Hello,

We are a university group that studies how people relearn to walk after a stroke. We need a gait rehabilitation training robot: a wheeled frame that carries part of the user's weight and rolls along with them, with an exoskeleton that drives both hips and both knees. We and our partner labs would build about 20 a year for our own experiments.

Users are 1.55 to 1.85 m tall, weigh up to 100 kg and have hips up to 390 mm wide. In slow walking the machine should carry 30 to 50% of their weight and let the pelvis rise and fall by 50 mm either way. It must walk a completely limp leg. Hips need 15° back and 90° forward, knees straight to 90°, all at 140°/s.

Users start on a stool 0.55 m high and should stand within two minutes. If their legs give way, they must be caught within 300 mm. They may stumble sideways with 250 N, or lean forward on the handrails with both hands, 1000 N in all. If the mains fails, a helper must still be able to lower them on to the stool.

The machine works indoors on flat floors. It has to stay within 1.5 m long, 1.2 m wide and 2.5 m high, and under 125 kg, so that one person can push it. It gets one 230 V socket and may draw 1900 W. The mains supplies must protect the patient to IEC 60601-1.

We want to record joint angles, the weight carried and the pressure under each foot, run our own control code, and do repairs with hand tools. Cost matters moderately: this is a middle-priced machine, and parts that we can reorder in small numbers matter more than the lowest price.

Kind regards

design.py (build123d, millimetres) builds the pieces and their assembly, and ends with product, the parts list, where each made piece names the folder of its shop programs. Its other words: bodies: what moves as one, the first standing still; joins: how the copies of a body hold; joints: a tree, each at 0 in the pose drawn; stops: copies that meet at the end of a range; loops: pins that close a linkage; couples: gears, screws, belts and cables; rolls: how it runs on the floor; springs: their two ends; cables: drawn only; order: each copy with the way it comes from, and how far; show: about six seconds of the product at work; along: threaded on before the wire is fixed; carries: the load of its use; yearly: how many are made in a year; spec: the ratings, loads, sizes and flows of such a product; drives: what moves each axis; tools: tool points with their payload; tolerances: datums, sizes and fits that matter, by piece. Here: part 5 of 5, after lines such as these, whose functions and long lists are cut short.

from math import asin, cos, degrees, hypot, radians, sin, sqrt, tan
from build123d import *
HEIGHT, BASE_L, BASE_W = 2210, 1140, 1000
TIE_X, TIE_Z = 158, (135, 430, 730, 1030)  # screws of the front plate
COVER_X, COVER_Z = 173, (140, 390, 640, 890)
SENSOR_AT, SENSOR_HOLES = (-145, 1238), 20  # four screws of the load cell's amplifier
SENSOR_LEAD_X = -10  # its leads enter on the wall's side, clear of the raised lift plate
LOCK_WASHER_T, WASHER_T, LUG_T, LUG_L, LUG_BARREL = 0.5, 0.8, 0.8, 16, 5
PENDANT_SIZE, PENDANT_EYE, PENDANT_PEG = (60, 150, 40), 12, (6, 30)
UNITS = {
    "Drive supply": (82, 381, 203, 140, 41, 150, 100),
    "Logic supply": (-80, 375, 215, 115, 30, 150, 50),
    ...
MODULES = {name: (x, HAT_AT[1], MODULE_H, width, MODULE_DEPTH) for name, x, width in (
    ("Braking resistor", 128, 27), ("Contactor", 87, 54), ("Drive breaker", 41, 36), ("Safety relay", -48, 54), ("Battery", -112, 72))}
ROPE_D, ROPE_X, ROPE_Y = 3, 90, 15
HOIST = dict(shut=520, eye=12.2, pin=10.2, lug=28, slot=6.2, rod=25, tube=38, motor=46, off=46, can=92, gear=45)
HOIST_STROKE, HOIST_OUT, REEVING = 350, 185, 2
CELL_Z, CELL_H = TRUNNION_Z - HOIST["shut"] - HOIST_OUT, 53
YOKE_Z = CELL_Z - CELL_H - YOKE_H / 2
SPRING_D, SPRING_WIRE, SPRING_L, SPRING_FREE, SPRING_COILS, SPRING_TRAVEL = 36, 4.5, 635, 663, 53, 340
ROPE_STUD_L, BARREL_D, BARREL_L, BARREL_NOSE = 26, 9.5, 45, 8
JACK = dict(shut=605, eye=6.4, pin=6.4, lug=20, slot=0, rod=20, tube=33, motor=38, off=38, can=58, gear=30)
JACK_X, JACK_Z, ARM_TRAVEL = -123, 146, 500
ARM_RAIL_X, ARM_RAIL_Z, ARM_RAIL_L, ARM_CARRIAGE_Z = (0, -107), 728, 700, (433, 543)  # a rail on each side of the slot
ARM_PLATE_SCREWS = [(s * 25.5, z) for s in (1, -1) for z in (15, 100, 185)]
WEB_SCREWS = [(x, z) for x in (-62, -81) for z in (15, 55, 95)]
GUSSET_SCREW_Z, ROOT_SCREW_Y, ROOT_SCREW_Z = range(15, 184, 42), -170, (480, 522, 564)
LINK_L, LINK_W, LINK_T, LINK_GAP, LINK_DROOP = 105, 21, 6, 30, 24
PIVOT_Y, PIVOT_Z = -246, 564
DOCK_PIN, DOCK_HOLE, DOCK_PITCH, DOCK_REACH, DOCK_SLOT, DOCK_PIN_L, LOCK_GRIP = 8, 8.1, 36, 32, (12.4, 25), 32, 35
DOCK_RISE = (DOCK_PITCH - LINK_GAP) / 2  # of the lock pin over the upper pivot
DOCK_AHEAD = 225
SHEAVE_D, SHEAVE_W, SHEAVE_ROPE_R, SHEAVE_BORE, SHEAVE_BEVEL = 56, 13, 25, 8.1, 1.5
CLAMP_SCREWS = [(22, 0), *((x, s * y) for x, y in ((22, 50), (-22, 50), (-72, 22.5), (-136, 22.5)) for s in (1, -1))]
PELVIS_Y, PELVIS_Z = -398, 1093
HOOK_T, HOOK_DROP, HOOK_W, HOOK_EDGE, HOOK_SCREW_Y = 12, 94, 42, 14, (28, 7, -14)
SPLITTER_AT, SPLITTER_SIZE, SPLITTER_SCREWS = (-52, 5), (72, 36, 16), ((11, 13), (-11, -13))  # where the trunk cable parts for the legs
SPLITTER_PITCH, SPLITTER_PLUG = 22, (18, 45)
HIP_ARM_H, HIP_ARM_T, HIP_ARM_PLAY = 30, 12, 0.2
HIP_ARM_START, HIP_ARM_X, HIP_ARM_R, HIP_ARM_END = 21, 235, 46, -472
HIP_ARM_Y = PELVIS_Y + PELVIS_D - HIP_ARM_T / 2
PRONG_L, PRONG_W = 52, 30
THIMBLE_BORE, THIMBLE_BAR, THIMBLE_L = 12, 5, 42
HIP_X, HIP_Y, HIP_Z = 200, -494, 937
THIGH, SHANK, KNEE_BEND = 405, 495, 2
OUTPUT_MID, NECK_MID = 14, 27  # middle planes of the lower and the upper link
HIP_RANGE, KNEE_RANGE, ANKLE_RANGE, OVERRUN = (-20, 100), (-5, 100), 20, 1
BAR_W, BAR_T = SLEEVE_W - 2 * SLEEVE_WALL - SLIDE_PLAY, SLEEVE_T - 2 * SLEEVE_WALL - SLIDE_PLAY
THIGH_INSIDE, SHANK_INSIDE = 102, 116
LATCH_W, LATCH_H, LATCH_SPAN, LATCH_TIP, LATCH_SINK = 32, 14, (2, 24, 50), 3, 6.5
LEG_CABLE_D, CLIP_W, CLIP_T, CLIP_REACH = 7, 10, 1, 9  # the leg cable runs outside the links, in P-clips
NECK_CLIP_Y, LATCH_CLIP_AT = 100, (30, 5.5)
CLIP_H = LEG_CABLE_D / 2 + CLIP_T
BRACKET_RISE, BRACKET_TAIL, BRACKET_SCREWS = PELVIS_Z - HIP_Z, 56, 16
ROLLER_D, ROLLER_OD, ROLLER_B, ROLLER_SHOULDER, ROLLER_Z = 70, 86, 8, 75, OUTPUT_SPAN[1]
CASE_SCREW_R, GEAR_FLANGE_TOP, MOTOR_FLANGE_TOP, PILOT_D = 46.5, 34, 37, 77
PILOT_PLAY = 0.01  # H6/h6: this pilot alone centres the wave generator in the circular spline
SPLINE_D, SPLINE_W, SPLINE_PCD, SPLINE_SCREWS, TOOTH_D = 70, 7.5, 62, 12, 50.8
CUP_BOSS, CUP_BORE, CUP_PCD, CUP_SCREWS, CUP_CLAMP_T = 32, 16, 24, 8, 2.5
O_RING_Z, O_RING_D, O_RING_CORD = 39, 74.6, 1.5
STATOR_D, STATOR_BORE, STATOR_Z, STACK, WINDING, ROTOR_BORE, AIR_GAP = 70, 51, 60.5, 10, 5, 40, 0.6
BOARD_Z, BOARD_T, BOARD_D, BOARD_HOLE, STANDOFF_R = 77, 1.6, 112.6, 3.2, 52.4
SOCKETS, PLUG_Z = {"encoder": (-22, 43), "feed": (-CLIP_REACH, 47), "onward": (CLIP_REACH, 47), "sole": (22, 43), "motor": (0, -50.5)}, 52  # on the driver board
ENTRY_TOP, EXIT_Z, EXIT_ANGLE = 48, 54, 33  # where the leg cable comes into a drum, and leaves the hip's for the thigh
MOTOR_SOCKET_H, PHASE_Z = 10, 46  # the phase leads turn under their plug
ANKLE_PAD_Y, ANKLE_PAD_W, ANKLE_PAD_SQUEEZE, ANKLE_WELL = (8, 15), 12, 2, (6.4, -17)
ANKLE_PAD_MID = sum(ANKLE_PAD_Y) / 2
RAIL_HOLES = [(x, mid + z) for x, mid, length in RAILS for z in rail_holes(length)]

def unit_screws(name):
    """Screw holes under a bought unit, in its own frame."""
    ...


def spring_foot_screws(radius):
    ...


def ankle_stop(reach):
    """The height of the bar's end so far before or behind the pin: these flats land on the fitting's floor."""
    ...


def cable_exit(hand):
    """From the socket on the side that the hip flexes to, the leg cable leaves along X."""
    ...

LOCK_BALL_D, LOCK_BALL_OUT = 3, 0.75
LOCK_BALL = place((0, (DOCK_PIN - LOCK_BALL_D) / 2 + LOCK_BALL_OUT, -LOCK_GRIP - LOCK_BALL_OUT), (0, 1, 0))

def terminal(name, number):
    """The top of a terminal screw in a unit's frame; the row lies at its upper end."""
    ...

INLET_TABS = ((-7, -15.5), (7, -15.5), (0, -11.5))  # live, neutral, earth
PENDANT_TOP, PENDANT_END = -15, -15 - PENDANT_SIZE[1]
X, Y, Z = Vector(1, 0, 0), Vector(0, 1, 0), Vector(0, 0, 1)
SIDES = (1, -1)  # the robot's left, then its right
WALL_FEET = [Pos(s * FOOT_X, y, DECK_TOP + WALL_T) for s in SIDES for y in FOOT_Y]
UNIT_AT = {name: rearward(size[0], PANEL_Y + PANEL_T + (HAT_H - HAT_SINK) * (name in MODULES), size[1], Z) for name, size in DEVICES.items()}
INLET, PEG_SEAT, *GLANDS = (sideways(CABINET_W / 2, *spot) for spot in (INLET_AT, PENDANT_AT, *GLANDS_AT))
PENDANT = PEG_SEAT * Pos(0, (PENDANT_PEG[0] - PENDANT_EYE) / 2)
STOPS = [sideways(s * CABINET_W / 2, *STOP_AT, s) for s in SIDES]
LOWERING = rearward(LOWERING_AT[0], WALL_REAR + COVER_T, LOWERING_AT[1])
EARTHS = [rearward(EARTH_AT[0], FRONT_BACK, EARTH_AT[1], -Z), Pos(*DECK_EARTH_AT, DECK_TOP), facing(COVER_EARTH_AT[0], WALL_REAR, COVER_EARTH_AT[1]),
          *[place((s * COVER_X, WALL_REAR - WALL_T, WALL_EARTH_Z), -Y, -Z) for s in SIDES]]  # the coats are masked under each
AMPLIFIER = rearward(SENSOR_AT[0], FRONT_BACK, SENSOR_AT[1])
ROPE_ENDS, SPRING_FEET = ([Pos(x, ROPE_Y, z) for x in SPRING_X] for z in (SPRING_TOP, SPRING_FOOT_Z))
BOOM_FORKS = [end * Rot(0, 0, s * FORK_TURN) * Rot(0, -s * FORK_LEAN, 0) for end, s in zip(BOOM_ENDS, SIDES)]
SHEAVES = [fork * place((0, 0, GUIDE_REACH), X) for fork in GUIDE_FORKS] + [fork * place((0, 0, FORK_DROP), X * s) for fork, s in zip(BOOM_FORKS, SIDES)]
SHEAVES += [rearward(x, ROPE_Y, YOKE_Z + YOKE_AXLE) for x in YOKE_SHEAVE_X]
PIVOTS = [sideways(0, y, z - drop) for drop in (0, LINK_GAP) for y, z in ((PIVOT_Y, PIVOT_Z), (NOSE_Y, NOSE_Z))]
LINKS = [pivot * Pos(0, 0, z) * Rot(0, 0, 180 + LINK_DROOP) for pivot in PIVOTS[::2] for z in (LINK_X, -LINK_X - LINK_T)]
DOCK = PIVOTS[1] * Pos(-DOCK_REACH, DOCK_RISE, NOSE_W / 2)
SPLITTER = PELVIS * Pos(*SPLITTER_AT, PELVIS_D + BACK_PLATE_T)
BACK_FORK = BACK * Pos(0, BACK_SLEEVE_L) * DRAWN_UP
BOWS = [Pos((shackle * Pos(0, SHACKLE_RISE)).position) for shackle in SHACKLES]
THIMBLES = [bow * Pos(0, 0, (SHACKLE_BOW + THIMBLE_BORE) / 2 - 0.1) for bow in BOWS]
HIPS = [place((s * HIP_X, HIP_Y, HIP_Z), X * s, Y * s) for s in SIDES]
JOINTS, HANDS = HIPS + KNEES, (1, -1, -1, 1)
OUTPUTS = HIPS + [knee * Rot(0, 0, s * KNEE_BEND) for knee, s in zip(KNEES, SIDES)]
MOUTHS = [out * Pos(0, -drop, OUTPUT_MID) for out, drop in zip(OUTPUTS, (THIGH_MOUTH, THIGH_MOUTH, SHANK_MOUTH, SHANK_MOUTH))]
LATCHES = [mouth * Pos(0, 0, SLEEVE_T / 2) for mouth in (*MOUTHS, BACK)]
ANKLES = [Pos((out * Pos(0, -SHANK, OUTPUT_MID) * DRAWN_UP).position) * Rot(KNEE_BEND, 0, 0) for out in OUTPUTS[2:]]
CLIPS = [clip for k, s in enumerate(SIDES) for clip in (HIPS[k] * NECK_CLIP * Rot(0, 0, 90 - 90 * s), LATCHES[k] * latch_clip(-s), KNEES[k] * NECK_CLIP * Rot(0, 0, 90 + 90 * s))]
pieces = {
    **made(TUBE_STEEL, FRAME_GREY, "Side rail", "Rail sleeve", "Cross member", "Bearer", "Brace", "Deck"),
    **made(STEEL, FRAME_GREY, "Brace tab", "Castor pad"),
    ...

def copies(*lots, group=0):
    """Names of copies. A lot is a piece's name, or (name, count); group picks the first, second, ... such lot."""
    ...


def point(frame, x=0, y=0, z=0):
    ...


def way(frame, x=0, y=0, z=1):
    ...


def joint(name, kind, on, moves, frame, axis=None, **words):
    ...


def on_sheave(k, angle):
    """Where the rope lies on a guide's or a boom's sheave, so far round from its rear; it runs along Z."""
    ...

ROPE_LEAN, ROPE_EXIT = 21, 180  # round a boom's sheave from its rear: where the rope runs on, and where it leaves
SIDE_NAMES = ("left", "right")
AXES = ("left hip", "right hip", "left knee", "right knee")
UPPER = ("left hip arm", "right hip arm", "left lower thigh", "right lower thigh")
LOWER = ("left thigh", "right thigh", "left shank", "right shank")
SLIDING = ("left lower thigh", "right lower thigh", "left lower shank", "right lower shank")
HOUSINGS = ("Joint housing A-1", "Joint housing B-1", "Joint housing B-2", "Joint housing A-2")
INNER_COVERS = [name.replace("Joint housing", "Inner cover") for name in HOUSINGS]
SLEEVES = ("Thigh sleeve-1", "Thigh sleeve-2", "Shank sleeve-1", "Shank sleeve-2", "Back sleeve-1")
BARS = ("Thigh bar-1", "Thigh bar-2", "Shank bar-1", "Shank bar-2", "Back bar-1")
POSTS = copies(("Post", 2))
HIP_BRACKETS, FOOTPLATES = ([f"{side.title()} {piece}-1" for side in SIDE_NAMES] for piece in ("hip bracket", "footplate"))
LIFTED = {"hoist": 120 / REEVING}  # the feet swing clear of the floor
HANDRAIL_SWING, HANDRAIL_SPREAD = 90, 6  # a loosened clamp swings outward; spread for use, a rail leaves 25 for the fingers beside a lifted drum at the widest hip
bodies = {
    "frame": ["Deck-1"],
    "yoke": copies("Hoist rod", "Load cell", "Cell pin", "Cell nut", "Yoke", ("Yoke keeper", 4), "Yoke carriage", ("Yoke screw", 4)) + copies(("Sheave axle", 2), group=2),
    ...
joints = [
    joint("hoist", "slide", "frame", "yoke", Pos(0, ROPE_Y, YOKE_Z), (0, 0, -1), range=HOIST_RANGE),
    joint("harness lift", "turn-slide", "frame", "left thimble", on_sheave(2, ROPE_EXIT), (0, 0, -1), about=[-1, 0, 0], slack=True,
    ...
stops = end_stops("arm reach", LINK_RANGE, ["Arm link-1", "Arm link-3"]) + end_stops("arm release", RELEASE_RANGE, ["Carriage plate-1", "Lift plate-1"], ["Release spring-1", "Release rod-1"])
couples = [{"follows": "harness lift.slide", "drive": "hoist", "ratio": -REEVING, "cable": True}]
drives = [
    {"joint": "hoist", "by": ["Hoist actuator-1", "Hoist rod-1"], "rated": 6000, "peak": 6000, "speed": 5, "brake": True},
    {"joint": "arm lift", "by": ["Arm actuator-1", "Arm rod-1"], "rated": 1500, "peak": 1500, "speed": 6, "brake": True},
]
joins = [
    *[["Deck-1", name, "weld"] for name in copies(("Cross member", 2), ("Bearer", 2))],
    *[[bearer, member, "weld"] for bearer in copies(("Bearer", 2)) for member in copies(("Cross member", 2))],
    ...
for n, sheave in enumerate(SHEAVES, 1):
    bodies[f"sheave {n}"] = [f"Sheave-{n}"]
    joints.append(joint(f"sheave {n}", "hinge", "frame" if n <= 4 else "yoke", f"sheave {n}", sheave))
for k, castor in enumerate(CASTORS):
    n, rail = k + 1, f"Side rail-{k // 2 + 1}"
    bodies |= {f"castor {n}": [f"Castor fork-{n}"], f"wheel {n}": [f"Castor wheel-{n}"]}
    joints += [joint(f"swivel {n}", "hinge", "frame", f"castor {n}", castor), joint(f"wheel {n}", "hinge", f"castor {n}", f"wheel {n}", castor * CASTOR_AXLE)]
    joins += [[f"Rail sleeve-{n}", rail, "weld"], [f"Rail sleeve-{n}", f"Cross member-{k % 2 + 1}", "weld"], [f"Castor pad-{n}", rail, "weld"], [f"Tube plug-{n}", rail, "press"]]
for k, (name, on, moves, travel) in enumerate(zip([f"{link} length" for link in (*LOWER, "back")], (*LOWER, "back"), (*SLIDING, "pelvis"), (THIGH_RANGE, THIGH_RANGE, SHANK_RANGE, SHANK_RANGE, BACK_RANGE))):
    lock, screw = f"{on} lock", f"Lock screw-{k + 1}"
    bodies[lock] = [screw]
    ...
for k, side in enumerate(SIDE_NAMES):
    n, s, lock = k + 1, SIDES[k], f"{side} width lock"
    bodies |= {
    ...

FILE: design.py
for k, axis in enumerate(AXES):
    n, rotor, hip = k + 1, f"{axis} rotor", k < 2
    turn = (-1 if hip else 1, 0, 0)  # flexion counts positive
    bodies[UPPER[k]] += [HOUSINGS[k], INNER_COVERS[k], *copies(
        ("Neck screw", 4), "Output bearing outer", "Gear housing", "O-ring", "Circular spline", ("Spline screw", SPLINE_SCREWS), "Motor housing", ("Case screw", 6), "Lip seal",
        ("Rotor bearing outer", 2), "Circlip", "Stator", "Windings", ("Standoff", 4), "Driver board", "Drum", ("Drum screw", 4), ("Inner cover screw", 3), "Encoder board", ("Encoder screw", 3), group=k)]
    bodies[LOWER[k]] = [SLEEVES[k], *copies("Output bearing inner", "Output hub", "Output arm", "Shutter", ("Hub screw", 6), "Friction shim", "Flexspline", "Cup clamp", "Output magnet", ("Cup screw", CUP_SCREWS),
                                            ("Sleeve screw", 4), "Lock block", ("Stop screw", 2), group=k), *copies("Cable clip", "Clip screw", group=3 * k + 1) * hip]
    bodies[rotor] = copies("Rotor", "Rotor hub", "Rotor shaft", "Rotor magnet", ("Rotor bearing inner", 2), "Seal sleeve", "Key", "Wave generator", "End washer", "End screw", group=k)
    joints += [joint(axis, "hinge", UPPER[k], LOWER[k], JOINTS[k] * Pos(0, 0, ROLLER_Z + ROLLER_B / 2), turn, range=list(HIP_RANGE) if hip else [end - KNEE_BEND for end in KNEE_RANGE],
                     after=LIFTED if hip else {**LIFTED, AXES[k - 2]: 60}),  # under a straight hip the heel meets the cabinet at 50 degrees
               joint(rotor, "hinge", UPPER[k], rotor, JOINTS[k] * Pos(0, 0, STATOR_Z), turn)]
    couples.append({"follows": rotor, "drive": axis, "ratio": -100, "between": [f"Wave generator-{n}", f"Flexspline-{n}"], "unit": True})
    # A limp leg of a 100 kg user takes the rated torque at 34 degrees of hip flexion, and 71 N m held straight out: beyond 34 the drive lifts it only briefly.
    drives.append({"joint": axis, "by": [f"Stator-{n}", f"Rotor-{n}"], "rated": 40, "peak": 82, "speed": 160, "brake": False})
    joins += [
        [f"Stator-{n}", f"Motor housing-{n}", "glue"], [f"Rotor-{n}", f"Rotor hub-{n}", "glue"], [f"Rotor hub-{n}", f"Rotor shaft-{n}", "press"], [f"Shutter-{n}", f"Output arm-{n}", "glue"],
        [f"Rotor magnet-{n}", f"Rotor shaft-{n}", "glue"], [f"Output magnet-{n}", f"Cup clamp-{n}", "glue"], [f"Lip seal-{n}", f"Motor housing-{n}", "press"],
        *[[name, f"Rotor shaft-{n}", "press"] for name in copies(("Rotor bearing inner", 2), group=k)],
    ]


# ================================================================ Cables
def on(body, frame, *spots):
    return [(body, Vector(point(frame, *spot))) for spot in spots]


def fixed(*spots):
    return on("frame", Pos(), *spots)


def through(d, finish, stations):
    return {"d": d, "finish": finish, "through": [[body, [round(v, 2) for v in spot], [round(v, 4) for v in along.normalized()]] for body, spot, along in stations]}


def run(d, corners, radius=3.2):
    """Straight runs from corner to corner, with bends of so many diameters' radius."""
    legs = [b[1] - a[1] for a, b in zip(corners, corners[1:])]
    backs = [0, *(radius * d * tan(radians(a.get_angle(b)) / 2) for a, b in zip(legs, legs[1:])), 0]
    room = [min(1, (leg.length - 0.5) / (a + b)) for leg, a, b in zip(legs, backs, backs[1:])]
    stations = [(*corners[0], legs[0])]
    for k, (body, corner) in enumerate(corners[1:-1]):
        back = backs[k + 1] * min(room[k:k + 2])
        stations += [(body, corner - legs[k].normalized() * back, legs[k]), (body, corner + legs[k + 1].normalized() * back, legs[k + 1])]
    return [*stations, (*corners[-1], legs[-1])]


def cable(d, finish, corners):
    return through(d, finish, run(d, corners))


def rope(k):
    """Down from its spring, under the yoke's sheave, over the guide's and the boom's, and down to the shackle."""
    def over(sheave, *angles):
        return [("frame", on_sheave(sheave, a).position, Vector(way(on_sheave(sheave, a)))) for a in angles]

    side, drop, eye = SIDE_NAMES[k], on_sheave(k + 2, ROPE_EXIT).position, THIMBLES[k].position + Z * THIMBLE_L
    bight = [("yoke", SHEAVES[k + 4].position + (X * SHEAVE_ROPE_R).rotate(Axis.Y, a), -Z.rotate(Axis.Y, a)) for a in range(0, 181, 45)]
    return through(ROPE_D, "grey HMPE rope", [(f"{side} rope end", ROPE_ENDS[k].position - Z * BARREL_L, -Z), *bight, *over(k, 0, ROPE_LEAN),
                                              *over(k + 2, ROPE_LEAN, 60, 100, 140, ROPE_EXIT), (f"{side} thimble", eye, eye - drop)])


def post_of(unit, number, rise, lane=None):
    """A wire leaves a unit's terminal upward, and runs across to its lane between the units."""
    x, y, z = point(UNIT_AT[unit], *terminal(unit, number))
    return fixed((x, y + 1, z + 3), (x, y + 1, z + rise), *[(lane, y + 1, z + rise)] * (lane is not None))


def wire(d, colour, start, end, rise, lane=None):
    return cable(d, f"{colour} plastic", post_of(*start, rise, lane) + post_of(*end, rise, lane)[::-1])


def lowering_tab(angle):
    x, y = 6 * cos(radians(angle)), 6 * sin(radians(angle))
    return on("frame", LOWERING, (x, y, -68), (x, y, -47))


def to_hoist(off):
    return fixed((4 + off, 63.5, 935), (HOIST["off"] + off, ROPE_Y, 935), (HOIST["off"] + off, ROPE_Y, 968))


def to_jack(lane, z):
    return fixed((lane, 58, z), (JACK_X - JACK["off"], 58, z), (JACK_X - JACK["off"], 17, z))


def inlet_tab(number, reach):
    return on("frame", INLET, (*INLET_TABS[number], -32), (*INLET_TABS[number], -32 - reach))


def earth_lug(k, reach):
    return on("frame", EARTHS[k], *[(x, 0, LOCK_WASHER_T + LUG_BARREL / 2 + 0.2) for x in (LUG_L + reach, LUG_L)])


def socket(k, name, *spots):
    """From a socket on a joint's driver board."""
    return on(UPPER[k], JOINTS[k], (*SOCKETS[name], BOARD_Z), (*SOCKETS[name], PLUG_Z), *spots)


def handed(k, *spots):
    return [(HANDS[k] * x, y, z) for x, y, z in spots]


def sole_lead(k):
    """Down the knee's cable way, round the chamber, and through the output arm into the sleeve. Flexing winds it in toward the encoder."""
    s, knee = SIDES[k], k + 2
    folds = [(14 * (-1) ** n, -102 - 22 * n, 16) for n in range(5)]  # slack for the shank's travel
    return cable(2.5, "grey plastic", [
        *socket(knee, "sole", *handed(knee, (5, 49, 38), (3, 47.3, 13.5), (16.5, 38.5, 7), (19, 32, 4.9), (36, 14, 4.9))),
        *on(LOWER[knee], OUTPUTS[knee], *handed(knee, (34, -10, 4.9), (22, -22, 4.9), (8, -24, 4.9)), (0, -32, 4.9), (0, -39, 5.2), (0, -60, 18), (0, -86, 18), *folds),
        *on(SLIDING[knee], MOUTHS[knee], (0, SHANK_INSIDE + 26, 4.2)), *on(SLIDING[knee], ANKLES[k], (s * 4, 0, 40), (s * 18, 0, 18)),
        *on(f"{SIDE_NAMES[k]} foot", ANKLES[k], (s * 18, -10, -6), (0, -24, -14), (-s * 9, -27, -26.2), (-s * 18.5, -27, -26.2))])


def splitter_plug(k, reach):
    end = SPLITTER_SIZE[2] + SPLITTER_PLUG[1]
    return on("pelvis", SPLITTER, (k * SPLITTER_PITCH, 0, end), (k * SPLITTER_PITCH, 0, end + reach))


def feed(k, side):
    """Through the clip on a joint's neck and the drum's notch to a bus socket; the two sockets are wired alike."""
    x, y, z = side * CLIP_REACH, SOCKETS["feed"][1], NECK_MID + BAR_T / 2 + CLIP_H
    return on(UPPER[k], JOINTS[k], (x, NECK_CLIP_Y + 21, z), (x, y, z), (x, y, BOARD_Z))


def leg_cables(k):
    s, arm, off = SIDES[k], UPPER[k], HIP_ARM_T / 2 + CLIP_H
    rear, flank, latch = HIP_ARM_Y + off, HIP_ARM_X + off, (-s * (LATCH_W / 2 + CLIP_H), LATCH_CLIP_AT[0], LATCH_CLIP_AT[1] + CLIP_REACH)
    over_hook = [(-20, rear + 94, 25)] * (s < 0)
    to_hip = [*splitter_plug(-s, 30), *on("pelvis", Pos(0, 0, PELVIS_Z), *over_hook, (s * 125, rear + 92, 0)),
              *on(arm, Pos(0, 0, PELVIS_Z), (s * 160, rear, 0), (s * 213, rear, 0), (s * flank, rear - 32.5, 0)), *on(arm, HIPS[k], (s * CLIP_REACH, BRACKET_RISE, flank - HIP_X)), *feed(k, s)]
    # A free loop before the hip takes its swing, and a bow below the lock block the thigh's travel.
    loop = on(arm, HIPS[k] * cable_exit(s), (0, 0, BOARD_Z), (0, 0, EXIT_Z), (135, 0, EXIT_Z)) + on(LOWER[k], LATCHES[k] * Pos(latch), (0, 30, 0), (0, 0, 0))
    bow = on(LOWER[k], LATCHES[k] * Pos(latch), (0, 0, 0), (0, -21, 0), (-s * 82, -60, -6)) + feed(k + 2, -s)
    return [cable(LEG_CABLE_D, "black rubber", to_hip), through(LEG_CABLE_D, "black rubber", run(LEG_CABLE_D, loop, 7.5)[:-1] + run(LEG_CABLE_D, bow)), sole_lead(k)]


def joint_cables(k):
    encoder = socket(k, "encoder", *handed(k, (-4, 49, 40), (-3.5, 47.3, 13.5), (-17, 38, 6.5), (-19, 30, 4.2), (-22, 14, 4.2), (-12.5, 7.2, 8.5)))
    x, y = SOCKETS["motor"]
    phases = [on(UPPER[k], JOINTS[k], (x + 5 * n, y, BOARD_Z - MOTOR_SOCKET_H), (x + 5 * n, y, PHASE_Z - 2 * n)) +
              on(UPPER[k], JOINTS[k] * Rot(0, 0, -112 - 5 * n), (47, 0, PHASE_Z - 2 * n), (45, 0, STATOR_Z + STACK + 2.5), (STATOR_D / 2 - 2, 0, STATOR_Z + STACK + 2.5)) for n in (-1, 0, 1)]
    return [cable(2, "grey plastic", encoder), *[cable(1.8, "black plastic", phase) for phase in phases]]


# Rails
#   230 V, 10 A: inlet with switch, fuse and cord lock -> both supplies (1.5 mm2), each with two means of patient protection.
#   Earth: to its own screw on each wall, the base, the front plate and the rear cover, and to the supplies' 0 V.
#   48 V, 32 A: drive supply -> contactor -> brake chopper -> drive breaker (4 mm2), which has a channel for each leg and trips on 16 A at once, on 10 A in 3 s
#   -> trunk terminals -> trunk cable (4 x 1.5 mm2 and CAN) -> splitter -> leg cables (for drag chains, 4 x 0.75 mm2 and CAN, two cores and two contacts a pole).
#   CAN (purple): computer -> lift driver -> trunk terminals -> trunk cable -> splitter -> each hip's driver board -> its knee's.
#   24 V, 8.8 A: logic supply -> computer (1.3 A), lift driver (6 A for both lifts), safety relay and contactor coil (0.4 A), battery's charger (0.5 A).
#   24 V, 6 A: battery -> slack relay -> lowering button. Both lift motors' leads pass through the button, two changeovers each. Held down, it takes them off their driver
#   and runs them down, also after a stop or without mains. The harness then gains 130 on the arm on the way to a seat, which the links and the release take up.
#   The slack relay opens the hoist's feed when the load cell shows the ropes unloaded; the arm runs on until its release has closed.
#   12 V and 3.3 V: made on each driver board, for its gate drivers, controller, encoders and sole sensor.
# Loads and inputs
#   Hip and knee motors: three phase leads to their own driver board, 5.5 A rated and 11 A peak, for which it would draw 4 and 8 A, but it is set to stop at 7.5 A; the hip's board passes the leg cable
#   on to the knee, whose spare socket takes the bus's terminating plug.
#   Rotor encoder: on the driver board. Output encoder: encoder board, four-core lead. Sole sensor: three-core lead to the knee's board.
#   Hoist and arm actuators (self-locking, with limit switches at the ends of their ranges): two cores from the lift driver by way of the lowering button, three straight to the potentiometer.
#   Load cell: four-core lead to its amplifier, on to the slack relay, which feeds it from the battery, and on to the computer's acquisition card.
#   The stop buttons on both walls and on the pendant: in series into the safety relay, whose output drops the contactor and the lift driver's enable until
#   the pendant's reset is pressed. Dropped, the contactor lays the braking resistor across the legs' bus: the motors brake into it through their bridges' diodes,
#   and a raised leg sinks at about 30 degrees a second. The pendant's up and down go on from the relay's terminals to the lift driver.
cables = [  # ropes and wiring
    rope(0), rope(1),
    *[cable(3, f"{colour} plastic", inlet_tab(n, 150 + 5 * n) + post_of("Drive supply", n, 22 + 5 * n, 8 - 5 * n)[::-1]) for n, colour in enumerate(("brown", "blue", "green"))],
    cable(3, "green plastic", inlet_tab(2, 18) + fixed((140, 115, 175)) + earth_lug(3, 25)),
    cable(3, "green plastic", earth_lug(3, 80)[::-1] + earth_lug(1, 40)),
    cable(3, "green plastic", earth_lug(1, 25)[::-1] + fixed((100, 70, 108), (-130, 70, 108)) + earth_lug(4, 80)),
    cable(3, "green plastic", earth_lug(4, 30)[::-1] + fixed((-120, 108, 130), (-20, 108, 130)) + earth_lug(2, 64)),
    cable(3, "green plastic", post_of("Logic supply", 2, 20, -176) + fixed((-176, 25, 494), (-176, 25, 1150), (-176, -40, 1230), (-160, -42, 1263)) + earth_lug(0, 20)),
    *[wire(3, colour, ("Drive supply", n), ("Logic supply", n), 34 + 5 * n) for n, colour in enumerate(("brown", "blue", "green"))],
    *[wire(3, "green", (supply, 5), (supply, 2), 15) for supply in ("Drive supply", "Logic supply")],
    wire(4.2, "red", ("Drive supply", 7), ("Contactor", 0), 46, 152), wire(4.2, "red", ("Contactor", 3), ("Brake chopper", 3), 22, 146),
    wire(4.2, "black", ("Drive supply", 4), ("Brake chopper", 2), 36, 140),
    *[wire(4.2, colour, ("Brake chopper", 3 - n), ("Drive breaker", n), 27 + 5 * n, -8 * n) for n, colour in enumerate(("red", "black"))],
    wire(2.6, "red", ("Contactor", 4), ("Braking resistor", 0), 16), wire(2.6, "black", ("Braking resistor", 1), ("Brake chopper", 1), 30, 158),
    *[wire(2.4, colour, ("Logic supply", 4 + 3 * n), ("Computer", n), 26 + 4 * n, -148 - 4 * n) for n, colour in enumerate(("black", "red"))],
    wire(4, "grey", ("Logic supply", 8), ("Battery", 1), 18, -158),
    *[wire(2.4, colour, ("Logic supply", 5 + 3 * n), ("Lift driver", n), 20 + 4 * n, -2 - 3 * n) for n, colour in enumerate(("black", "red"))],
    wire(4, "grey", ("Logic supply", 6), ("Safety relay", 0), 30, -10), wire(4, "grey", ("Safety relay", 3), ("Contactor", 1), 38),
    wire(4, "grey", ("Safety relay", 3), ("Lift driver", 3), 22, -4),
    wire(4, "purple", ("Computer", 8), ("Lift driver", 2), 32, -15), wire(4, "purple", ("Lift driver", 2), ("Trunk terminals", 0), 36, 16),
    wire(7, "grey", ("Drive breaker", 2), ("Trunk terminals", 3), 50, 70),
    *[cable(4, "yellow plastic", post_of("Safety relay", 2 - k, 33.5) + on("frame", stop, (0, 0, -reach), (0, 0, -47))) for k, (stop, reach) in enumerate(zip(STOPS, (235, 125)))],
    cable(6, "black rubber", post_of("Safety relay", 4, 90) + on("frame", GLANDS[1], (90, 0, -40), (0, 0, -40), (0, 0, 45)) +
          on("frame", PENDANT, (-60, PENDANT_END - 70, 45), (0, PENDANT_END - 70, 20), (0, PENDANT_END, 20))),
    wire(5, "black", ("Battery", 6), ("Slack relay", 0), 36, -150),
    cable(5, "black rubber", post_of("Slack relay", 3, 30, -50) + lowering_tab(198)),
    *[cable(5, "black rubber", post_of("Lift driver", 4 + n, 56 + 6 * n, 12 - 10 * n) + lowering_tab(72 * n - 18)) for n in (0, 1)],
    cable(5, "black rubber", lowering_tab(270)[::-1] + to_hoist(-4)),
    cable(5, "black rubber", lowering_tab(126)[::-1] + fixed((-14, 63.5, 720)) + to_jack(-14, 220)),
    cable(3, "grey plastic", post_of("Lift driver", 6, 44, 18) + to_hoist(12)),
    cable(3, "grey plastic", post_of("Lift driver", 6, 50, -9) + to_jack(-9, 200)),
    cable(3, "grey plastic", on("yoke", Pos(0, ROPE_Y, CELL_Z), (-12, 9, -35), (-29, 22, -35), (-36, 22, -170)) +  # it passes behind the spring's tube
          fixed((-115, 37, 258), (-115, 37, 600), (-115, 37, 1200), (SENSOR_AT[0], 37, SENSOR_AT[1])) + on("frame", AMPLIFIER, (SENSOR_LEAD_X, 0, 12))),
    wire(4, "grey", ("Computer", 4), ("Slack relay", 2), 22, -164),
    cable(4, "grey plastic", post_of("Slack relay", 1, 50) + fixed((SENSOR_AT[0], 30, 1000), (SENSOR_AT[0], 30, SENSOR_AT[1] - 8)) + on("frame", AMPLIFIER, (SENSOR_LEAD_X, 8, 12))),
    cable(4, "purple plastic", post_of("Trunk terminals", 0, 20) + post_of("Trunk terminals", 3, 20)[1:]),  # the trunk's CAN pair, out of its sheath
    cable(10, "black rubber", post_of("Trunk terminals", 3, 40) + fixed((162, 55, 975), (162, -28, 1030)) +  # it hangs in a loop, for the hoist's travel
          on("frame", GLANDS[0], (0, 0, -52), (0, 0, 60), (-85, -60, 50), (-105, -280, -20), (-140, -280, -125)) + splitter_plug(0, 85)[::-1]),
    *leg_cables(0), *leg_cables(1), *[lead for k in range(4) for lead in joint_cables(k)],
]


# ================================================================ Order of assembly
def put(names, source=None, travel=60):
    names = [names] if isinstance(names, str) else list(names)
    return {"put": names, **({"from": list(source), "travel": travel} if source is not None else {})}


def lead(names, *moves):
    return {**put(names), "path": [list(move) for move in moves]}


def group(name, *steps):
    return {"group": name, "steps": list(steps)}


def actuator_steps(k):
    out, inward, axis = Vector(way(JOINTS[k])), -Vector(way(JOINTS[k])), AXES[k]
    own = lambda *lots: copies(*lots, group=k)
    return [
        group(f"{axis} rotor", put(own("Rotor shaft")), put(own("Rotor hub"), inward), put(own("Rotor"), inward), put(own("Rotor magnet"), out)),
        group(f"{axis} motor", put(own("Motor housing")),
              *[put(copies("Rotor bearing outer", "Rotor bearing inner", group=2 * k + m), out) for m in (0, 1)],
              put(own("Circlip"), out), put(own("Stator", "Windings"), out), put(f"@{axis} rotor", out), put(own("Lip seal"), inward), put(own("Seal sleeve"), inward),
              lead(own("Key"), Z * 4, inward * 40), *[put(own(name), inward) for name in ("Wave generator", "End washer", "End screw")]),
        group(f"{axis} cover", put(INNER_COVERS[k]), put(own("Encoder board"), out), put(own(("Encoder screw", 3)), out)),
        group(f"{axis} arm", put(own("Output arm")), put(own("Shutter"), out)),
        group(axis, put(HOUSINGS[k]), put(own("Output bearing outer", "Output bearing inner"), out), put(own("Output hub"), out), put(f"@{axis} arm", inward), put(own(("Hub screw", 6)), inward),
              *[put(own(lot), out) for lot in ("Gear housing", "O-ring", "Friction shim", "Flexspline", "Cup clamp", ("Cup screw", CUP_SCREWS), "Circular spline", ("Spline screw", SPLINE_SCREWS))],
              put(own("Output magnet"), inward), put(f"@{axis} motor", out),
              *[put(own(lot), out) for lot in (("Case screw", 6), ("Standoff", 4), "Driver board", "Drum", ("Drum screw", 4))],
              *[put(copies(name, group=k - 2), inward) for name in ("Knee stop", "Knee stop screw") if k >= 2],
              put(f"@{axis} cover", inward), put(own(("Inner cover screw", 3)), inward), *[put(own("Hip pad"), inward)] * (k < 2)),
    ]


def earth_steps(k, screw):
    return [put(name, way(EARTHS[k]), 40) for name in (*copies("Earth lock washer", "Earth lug", "Earth washer", group=k), screw)]


def lock_steps(k):
    return [put(copies(lot, group=k), way(LATCHES[k])) for lot in ("Lock block", ("Stop screw", 2), "Lock screw")]


def leg_steps(k):
    side, out = SIDE_NAMES[k], X * SIDES[k]
    own = lambda *lots: copies(*lots, group=k)
    down = way(ANKLES[k], 0, 0, -1)
    return [
        *actuator_steps(k), *actuator_steps(k + 2),
        group(f"{side} foot", put(own("Ankle fitting")), put(own("Ankle pad"), way(ANKLES[k])), put(FOOTPLATES[k], down), *[put(own(lot), down) for lot in (("Footplate screw", 4), "Sole sensor", "Sole")]),
        group(f"{side} leg", put(HIP_BRACKETS[k]), lead(f"@{side} hip", out * -1, Z * -120), put(own(("Neck screw", 4)), -out),
              put(SLEEVES[k], -Z), put(own(("Sleeve screw", 4)), -out), put(BARS[k], -Z, 140), *lock_steps(k),
              lead(f"@{side} knee", out * -1, Z * -120), put(copies(("Neck screw", 4), group=k + 2), -out),
              put(SLEEVES[k + 2], down), put(copies(("Sleeve screw", 4), group=k + 2), -out), put(BARS[k + 2], down, 140), *lock_steps(k + 2),
              put(own("Ankle bush"), out), put(f"@{side} foot", down), put(own("Ankle pin"), out),
              *[put(copies(name, group=m), way(CLIPS[m]), 30) for m in range(3 * k, 3 * k + 3) for name in ("Cable clip", "Clip screw")]),
    ]


def spring_steps(k):
    own = lambda *lots: copies(*lots, group=k)
    name = f"{SIDE_NAMES[k]} spring"
    return [
        group(f"{name} seat", put(own("Rope stud")), put(own("Spring seat"), Z), put(own("Spring nut"), Z)),
        group(f"{name} foot", put(own("Spring foot")), put(own("Buffer"), Z)),
        group(name, put(own("Spring tube")), put(f"@{name} foot", -Z, 320), *[put(f"Spring foot screw-{4 * k + m + 1}", way(seat), 20) for m, seat in enumerate(spring_foot_screws(0))],
              put(own("Series spring"), Z, 720), put(f"@{name} seat", Z, 130)),
        put(own("Spring peg"), Y, 200), put(own(("Peg screw", 6)), Y, 200), put(f"@{name}", Y, 160), put(own("Tube washer"), Y), put(own("Tube screw"), Y),
    ]


def frame_side_steps(k):
    out = X * SIDES[k]
    own = lambda *lots: copies(*lots, group=k)
    return [
        put(own(("Front post bracket", 2)), -Y), put(copies(("Bracket screw", 6), group=k + 2), -out, 100), put(own(("Pinch screw", 6)), -Y),
        lead(own("Inner clamp"), out * -30, Y * -200), put(own("Handrail"), out), put(own("Outer clamp"), out), put(own(("Clamp screw", len(CLAMP_SCREWS))), out),
    ]


RAIL_SCREWS = [(f"Rail screw-{k + 1}", any(abs(z - carriage) < 36 for carriage in (ARM_CARRIAGE_Z if x in ARM_RAIL_X else [YOKE_Z]))) for k, (x, z) in enumerate(RAIL_HOLES)]
order = [
    *[group(f"{side} rail", put(f"Side rail-{k + 1}"), put(f"Rail sleeve-{2 * k + 1}", Y, 520), put(f"Rail sleeve-{2 * k + 2}", Y, 320), put(copies(("Castor pad", 2), group=k), -Z)) for k, side in enumerate(SIDE_NAMES)],
    put("@left rail"), put(copies(("Cross member", 2)), -X), put("@right rail", -X), put("Brace tab-1", Z), put("Brace tab-2", Z), put("Brace-1", Z),
    put(copies(("Bearer", 2)), Z), put("Deck-1", Z),
    put(["Tube plug-1", "Tube plug-3"], -Y), put(["Tube plug-2", "Tube plug-4"], Y),
    *[put(copies("Castor plate", "Castor fork", "Castor wheel", group=k), -Z) for k in range(4)],
    *[put(copies(("Castor nut", 2), group=k), X * SIDES[k % 2], 20) for k in range(8)], put(copies(("Castor screw", 16)), Z),

    put(["Left wall-1", "Right wall-1"], Z), *[put(copies((name, len(WALL_FEET))), source, 40) for name, source in (("Foot washer", Z), ("Foot screw", Z), ("Foot nut", -Z))],
    *earth_steps(1, "Earth screw-2"), *earth_steps(3, "Wall earth screw-1"), *earth_steps(4, "Wall earth screw-2"),
    *[step for k, s in enumerate(SIDES) for step in (put(copies(("Rear post bracket", 2), group=k), X * s), put(copies(("Bracket screw", 6), group=k), X * -s, 20))],
    group("gantry", put("Crossbar-1"), put(copies(("Saddle", 2)), Y), put(POSTS, Y)), put("@gantry", -Y, 100), *frame_side_steps(0), *frame_side_steps(1),
    put(["Left boom fork-1", "Right boom fork-1"], -Z), put(copies(("Boom screw", 2)), Z),
    *[step for k, fork in enumerate(BOOM_FORKS) for step in (put(f"Sheave-{k + 3}", way(fork)), put(f"Sheave axle-{k + 3}", way(SHEAVES[k + 2])))],

    *[group(f"link {k + 1}", put(f"Arm link-{k + 1}"), put(copies(("Link bush", 2), group=k), X)) for k in range(len(LINKS))],
    group("nose", put(["Dock lock pin-1", "Dock lock ball-1"]), {**put("Arm nose-1", -X), "aside": {"Dock lock ball-1": way(DOCK * LOCK_BALL, z=-LOCK_BALL_OUT)}}, put("Dock pin-1", X)),
    group("arm bracket", put("Arm plate-1"), put(copies(("Gusset", 2)), -Y), put(copies(("Gusset screw", 2 * len(GUSSET_SCREW_Z))), Y)),
    group("support arm", put("Arm root-1"), put(["Thrust washer-2", "Thrust washer-6"], -X), put("@link 2", -X), put("@link 4", -X),
          put(copies(("Wave washer", 4)), -X), put(copies(("Pivot screw", 4)), -X), put(["Thrust washer-4", "Thrust washer-8"], X), put("@nose", X),
          put(copies(("Thrust washer", 8))[::2], X), put("@link 1", X), put("@link 3", X), put(copies(("Pivot washer", 4)), X), put(copies(("Pivot nut", 4)), X)),
    group("yoke", put("Yoke-1"), put("Load cell-1", Z), put(copies(("Sheave", 2), group=2), -Z), put(copies(("Sheave axle", 2), group=2), Y)),
    group("release", put("Carriage plate-1"), put("Lift plate-1", Z), put(copies(("Release spacer", 2)), -Y), put(["Release spring-1", "Release rod-1"], -Y), put(copies(("Release pin", 2)), -Y)),
    group("bridge", put("Slot bridge-1"), put("Arm buffer-1", Z)),
    group("hoist", put(["Hoist actuator-1", "Hoist rod-1"]), put("@yoke", -Z), put("Cell pin-1", Y), put("Cell nut-1", -Y)),
    group("front", put("Front plate-1"),
          *[put(copies("Arm rail", ("Arm carriage", 2), group=k), Y) for k in (0, 1)], put(copies("Yoke rail", "Yoke carriage"), Y),
          put([name for name, covered in RAIL_SCREWS if not covered], Y),
          {**put([name for name, covered in RAIL_SCREWS if covered], Y), "aside": {name: [0, 0, 200] for name in copies(("Arm carriage", 4))} | {"Yoke carriage-1": [0, 0, -150]}},
          put("@release", Y), put(copies(("Carriage screw", 8), ("Sunk carriage screw", 8)), Y), put("Slot web-1", -Z, 500), put(copies(("Web screw", len(WEB_SCREWS))), Y),
          put("@bridge", Y), put(copies(("Bridge screw", 4)), Y), put("@arm bracket", -Y), put(copies(("Arm plate screw", len(ARM_PLATE_SCREWS))), -Y, 130),
          put("@support arm", -Y), put(copies(("Root screw", 3)), X), put(copies(("Root screw", 3), group=1), -X),
          put("Jack head-1", Y), put(copies(("Jack head screw", 2)), Y),
          put(["Arm actuator-1", "Arm rod-1"], -X, 100), put("Jack foot-1", -Z), put(copies(("Jack pin", 2)), Y),
          put("Trunnion-1", Y), put(copies(("Trunnion screw", 6)), Y),
          put(copies(("Guide dowel", 2)), Y), put(copies(("Guide fork", 2)), Y), put(copies(("Guide screw", 2)), -Y), put(copies(("Sheave", 2)), Y), put(copies(("Sheave axle", 2)), X, 35)),
    lead("@front", Y * -2, X * 39, Y * -130), put(copies(("Front screw", 2 * len(TIE_Z)), ("Pillar", 8)), Y, 200), put(copies(("Jack foot screw", 2)), -Z),
    put("@hoist", Y, 200), put("Hoist bolt-1", Y, 200), put(copies(("Yoke screw", 4)), Y, 160), *spring_steps(0), *spring_steps(1),
    put(copies(("Yoke keeper", 4)), Y, 160), put(copies(("Guide keeper", 2)), X, 25),  # once the ropes are laid in
    put("Load amplifier-1", Y, 120), put(copies(("Amplifier screw", 2)), Y, 120), *earth_steps(0, "Earth screw-1"),
    put(copies("Mains inlet", ("Cable gland", 2), "Pendant peg"), X, 49), put(copies(("Inlet screw", 2)), X), put(copies(("Gland nut", 2)), -X, 30),
    lead("Pendant-1", Z * (PENDANT_EYE - PENDANT_PEG[0]) / 2, X * 25, Y * 150),
    group("electrics", put("Electrical panel-1"), put(copies(*UNITS), Y), put(copies(("Unit screw", sum(len(unit_screws(name)) for name in UNITS))), -Y),
          put("Mounting rail-1", Y), put(copies(("Mounting rail screw", 2)), Y), put(copies(("Mounting rail nut", 2)), -Y), put(copies(*MODULES), Y)),
    put("@electrics", Y, 120), put(copies(("Panel screw", 6)), Y, 120),
    *[step for k, s in enumerate(SIDES) for step in (put(f"Stop button-{k + 1}", X * s), put(f"Stop button nut-{k + 1}", X * -s, 50))],
    group("rear cover", put("Rear cover-1"), put("Lowering button-1", Y), put("Lowering button nut-1", -Y), *earth_steps(2, "Earth screw-3"), put("Earth nut-1", Y)),
    put("@rear cover", Y, 200), put(copies(("Cover screw", 2 * len(COVER_Z)), ("Hood screw", 2)), Y),

    *leg_steps(0), *leg_steps(1),
    *[group(f"{side} hip arm", put(f"Hip arm-{k + 1}"), put(f"Width stop pin-{k + 1}", Y)) for k, side in enumerate(SIDE_NAMES)],
    group("hook", put("Pelvis back-1"), put("Dock hook-1", Y), put(copies(("Hook screw", 3)), -Y)),
    group("exoskeleton", put("Pelvis block-1"), put("Back bar-1", Y), put(copies(("Back bar screw", 4)), Y), put("@left hip arm", Y), put("@right hip arm", Y),
          put("@hook", Y), put(copies(("Pelvis screw", 8)), Y), put("Cable splitter-1", Y), put(copies(("Splitter screw", 2)), Y), put(copies(("Width lock screw", 2)), -Y),
          put("Back sleeve-1", Z, 150), *lock_steps(4), put("Back fork-1", Z), put(copies(("Fork screw", 4)), Y),
          put(copies(("Shackle", 2)), Z), put(copies(("Shackle pin", 2)), Y), {**put(copies(("Rope thimble", 2))), "in_place": "threaded"},  # each rope's eye is made round its shackle
          put("@left leg", -X, 30), put(copies(("Hip arm screw", 4)), X), put("@right leg", X, 30), put(copies(("Hip arm screw", 4), group=1), -X)),
    put("@exoskeleton", -Y, 700),
]


GAIT = ((24, 4, 0), (4, 8, 6), (-10, 38, 15), (18, 58, 8))  # hip, knee, ankle at heel strike, stance, toe-off and swing
WALK_RISE, DOCKING_RISE = 5, 70
FALL = on_sheave(2, ROPE_EXIT).position - BOWS[0].position
FALL_L = hypot(FALL.Y, FALL.Z)
DOCK_SWING = degrees(asin((FALL.Y + DOCK_AHEAD) / FALL_L) - asin(FALL.Y / FALL_L))
SWING_RISE = FALL.Z - sqrt(FALL_L**2 - (FALL.Y + DOCK_AHEAD) ** 2)


def lifts(rise):
    return {"hoist": (rise - SWING_RISE) / REEVING, "arm lift": PELVIS_Z - HOOK_DROP + rise - PIVOT_Z - DOCK_RISE}


def legs(*angles):
    return {f"{side} {part}": angle for side, leg in zip(SIDE_NAMES, angles) for part, angle in zip(("hip", "knee", "ankle"), leg)}

def stride(beat):
    return {"move": {**legs(GAIT[beat % 4], GAIT[(beat + 2) % 4]), "roll": 120 * (beat + 1)}, "seconds": 0.45, "steady": True}


def sit(hip):
    return {"move": {**legs(*[(hip, hip - KNEE_BEND, 0)] * 2), **lifts(WALK_RISE + THIGH * (cos(radians(hip)) - 1))}, "seconds": 0.2, "steady": True}


HALF_STEP = {"move": legs(*GAIT[:2]), "seconds": 0.3}
show = [
    {"move": {f"{side} handrail.turn": s * HANDRAIL_SPREAD for side, s in zip(SIDE_NAMES, SIDES)} | {"dock lock ball": -LOCK_BALL_OUT}, "seconds": 0.3},
    {"move": {"hoist": lifts(DOCKING_RISE)["hoist"], "arm reach": LINK_DROOP, "dock lock": LOCK_GRIP + 3} | dict.fromkeys(("harness lift.turn", "left shackle", "right shackle"), DOCK_SWING), "seconds": 0.5},
    {"move": {"arm lift": lifts(WALK_RISE)["arm lift"]}, "seconds": 0.6}, {"move": lifts(WALK_RISE), "seconds": 0.3},
    {"move": {"dock lock": 0}, "seconds": 0.2}, {"move": {"dock lock ball": 0}, "seconds": 0.1},
    HALF_STEP, *[stride(beat) for beat in range(8)], HALF_STEP, *[sit(hip) for hip in range(13, 80, 13)],
]

product = {
    "name": "Gait rehabilitation training robot",
    "yearly": 20,
    "pieces": pieces,
    "bodies": bodies,
    "joins": joins,
    "joints": joints,
    "stops": stops,
    "loops": [{"between": ["lower links", "arm nose"], "at": point(PIVOTS[3]), "axis": [1, 0, 0]}],
    "couples": couples,
    "springs": [*[{"copy": f"Series spring-{k + 1}", "from": ["frame", point(end, z=-SPRING_L)], "to": [f"{SIDE_NAMES[k]} rope end", point(end)]} for k, end in enumerate(ROPE_ENDS)],
                *[{"copy": f"Ankle pad-{k + 1}", "from": [f"{SIDE_NAMES[k]} foot", point(ankle, 0, ANKLE_PAD_MID, ANKLE_WELL[1])],
                   "to": [SLIDING[k + 2], point(ankle, 0, ANKLE_PAD_MID, ankle_stop(ANKLE_PAD_MID))]} for k, ankle in enumerate(ANKLES)]],
    "drives": drives,
    "tools": [{"on": "Back fork-1", "at": point(BACK_FORK, 0, PRONG_W), "payload_kg": 100},  # the harness hooks into the shackles, beside the ropes
              *[{"on": SLEEVES[k], "at": point(OUTPUTS[k], 0, -0.43 * length, OUTPUT_MID), "payload_kg": kg} for k, (length, kg) in enumerate([(THIGH, 10)] * 2 + [(SHANK, 4.6)] * 2)],
              *[{"on": plate, "at": point(ankle, y=-60), "payload_kg": 1.5} for plate, ankle in zip(FOOTPLATES, ANKLES)]],
    "rolls": {"along": [0, -1, 0], "wheels": [[f"wheel {n}", f"Castor wheel-{n}"] for n in (1, 2, 3, 4)]},
    "cables": cables,
    "order": order,
    "show": show,
    "tolerances": {"Gear housing": {"features": [{"at": [(PILOT_D - PILOT_PLAY) / 2, 0, O_RING_Z + dz], "size": "js6"} for dz in (-2, 2)]},  # both lands, sized at the middle of h6
                   "Motor housing": {"features": [{"at": [PILOT_D / 2, 0, O_RING_Z], "size": "H6"}]}},
    "carries": [{"on": ["Sheave-3", "Sheave-4"], "newtons": 2200},  # user and legs, and the ropes' pull back to the cabinet
                {"on": ["Handrail-1", "Handrail-2"], "newtons": 1000},
                {"on": ["Arm root-1"], "newtons": 190}],  # the most that its release passes on
    "spec": {"size": [None, None, HEIGHT], "grams": 103000, "volts": 230, "watts": 1900,  # the mass is an estimate
             "loads": [{"on": "Arm root-1", "newtons": 250, "way": [1, 0, 0], "at": [0, HIP_Y - DOCK_AHEAD, PIVOT_Z]},  # a docked user stumbles sideways
                       {"on": "Arm root-1", "newtons": 900, "way": [0, 0, -1], "at": [0, point(BOWS[0])[1] - DOCK_AHEAD, PIVOT_Z]}]},  # or collapses
}
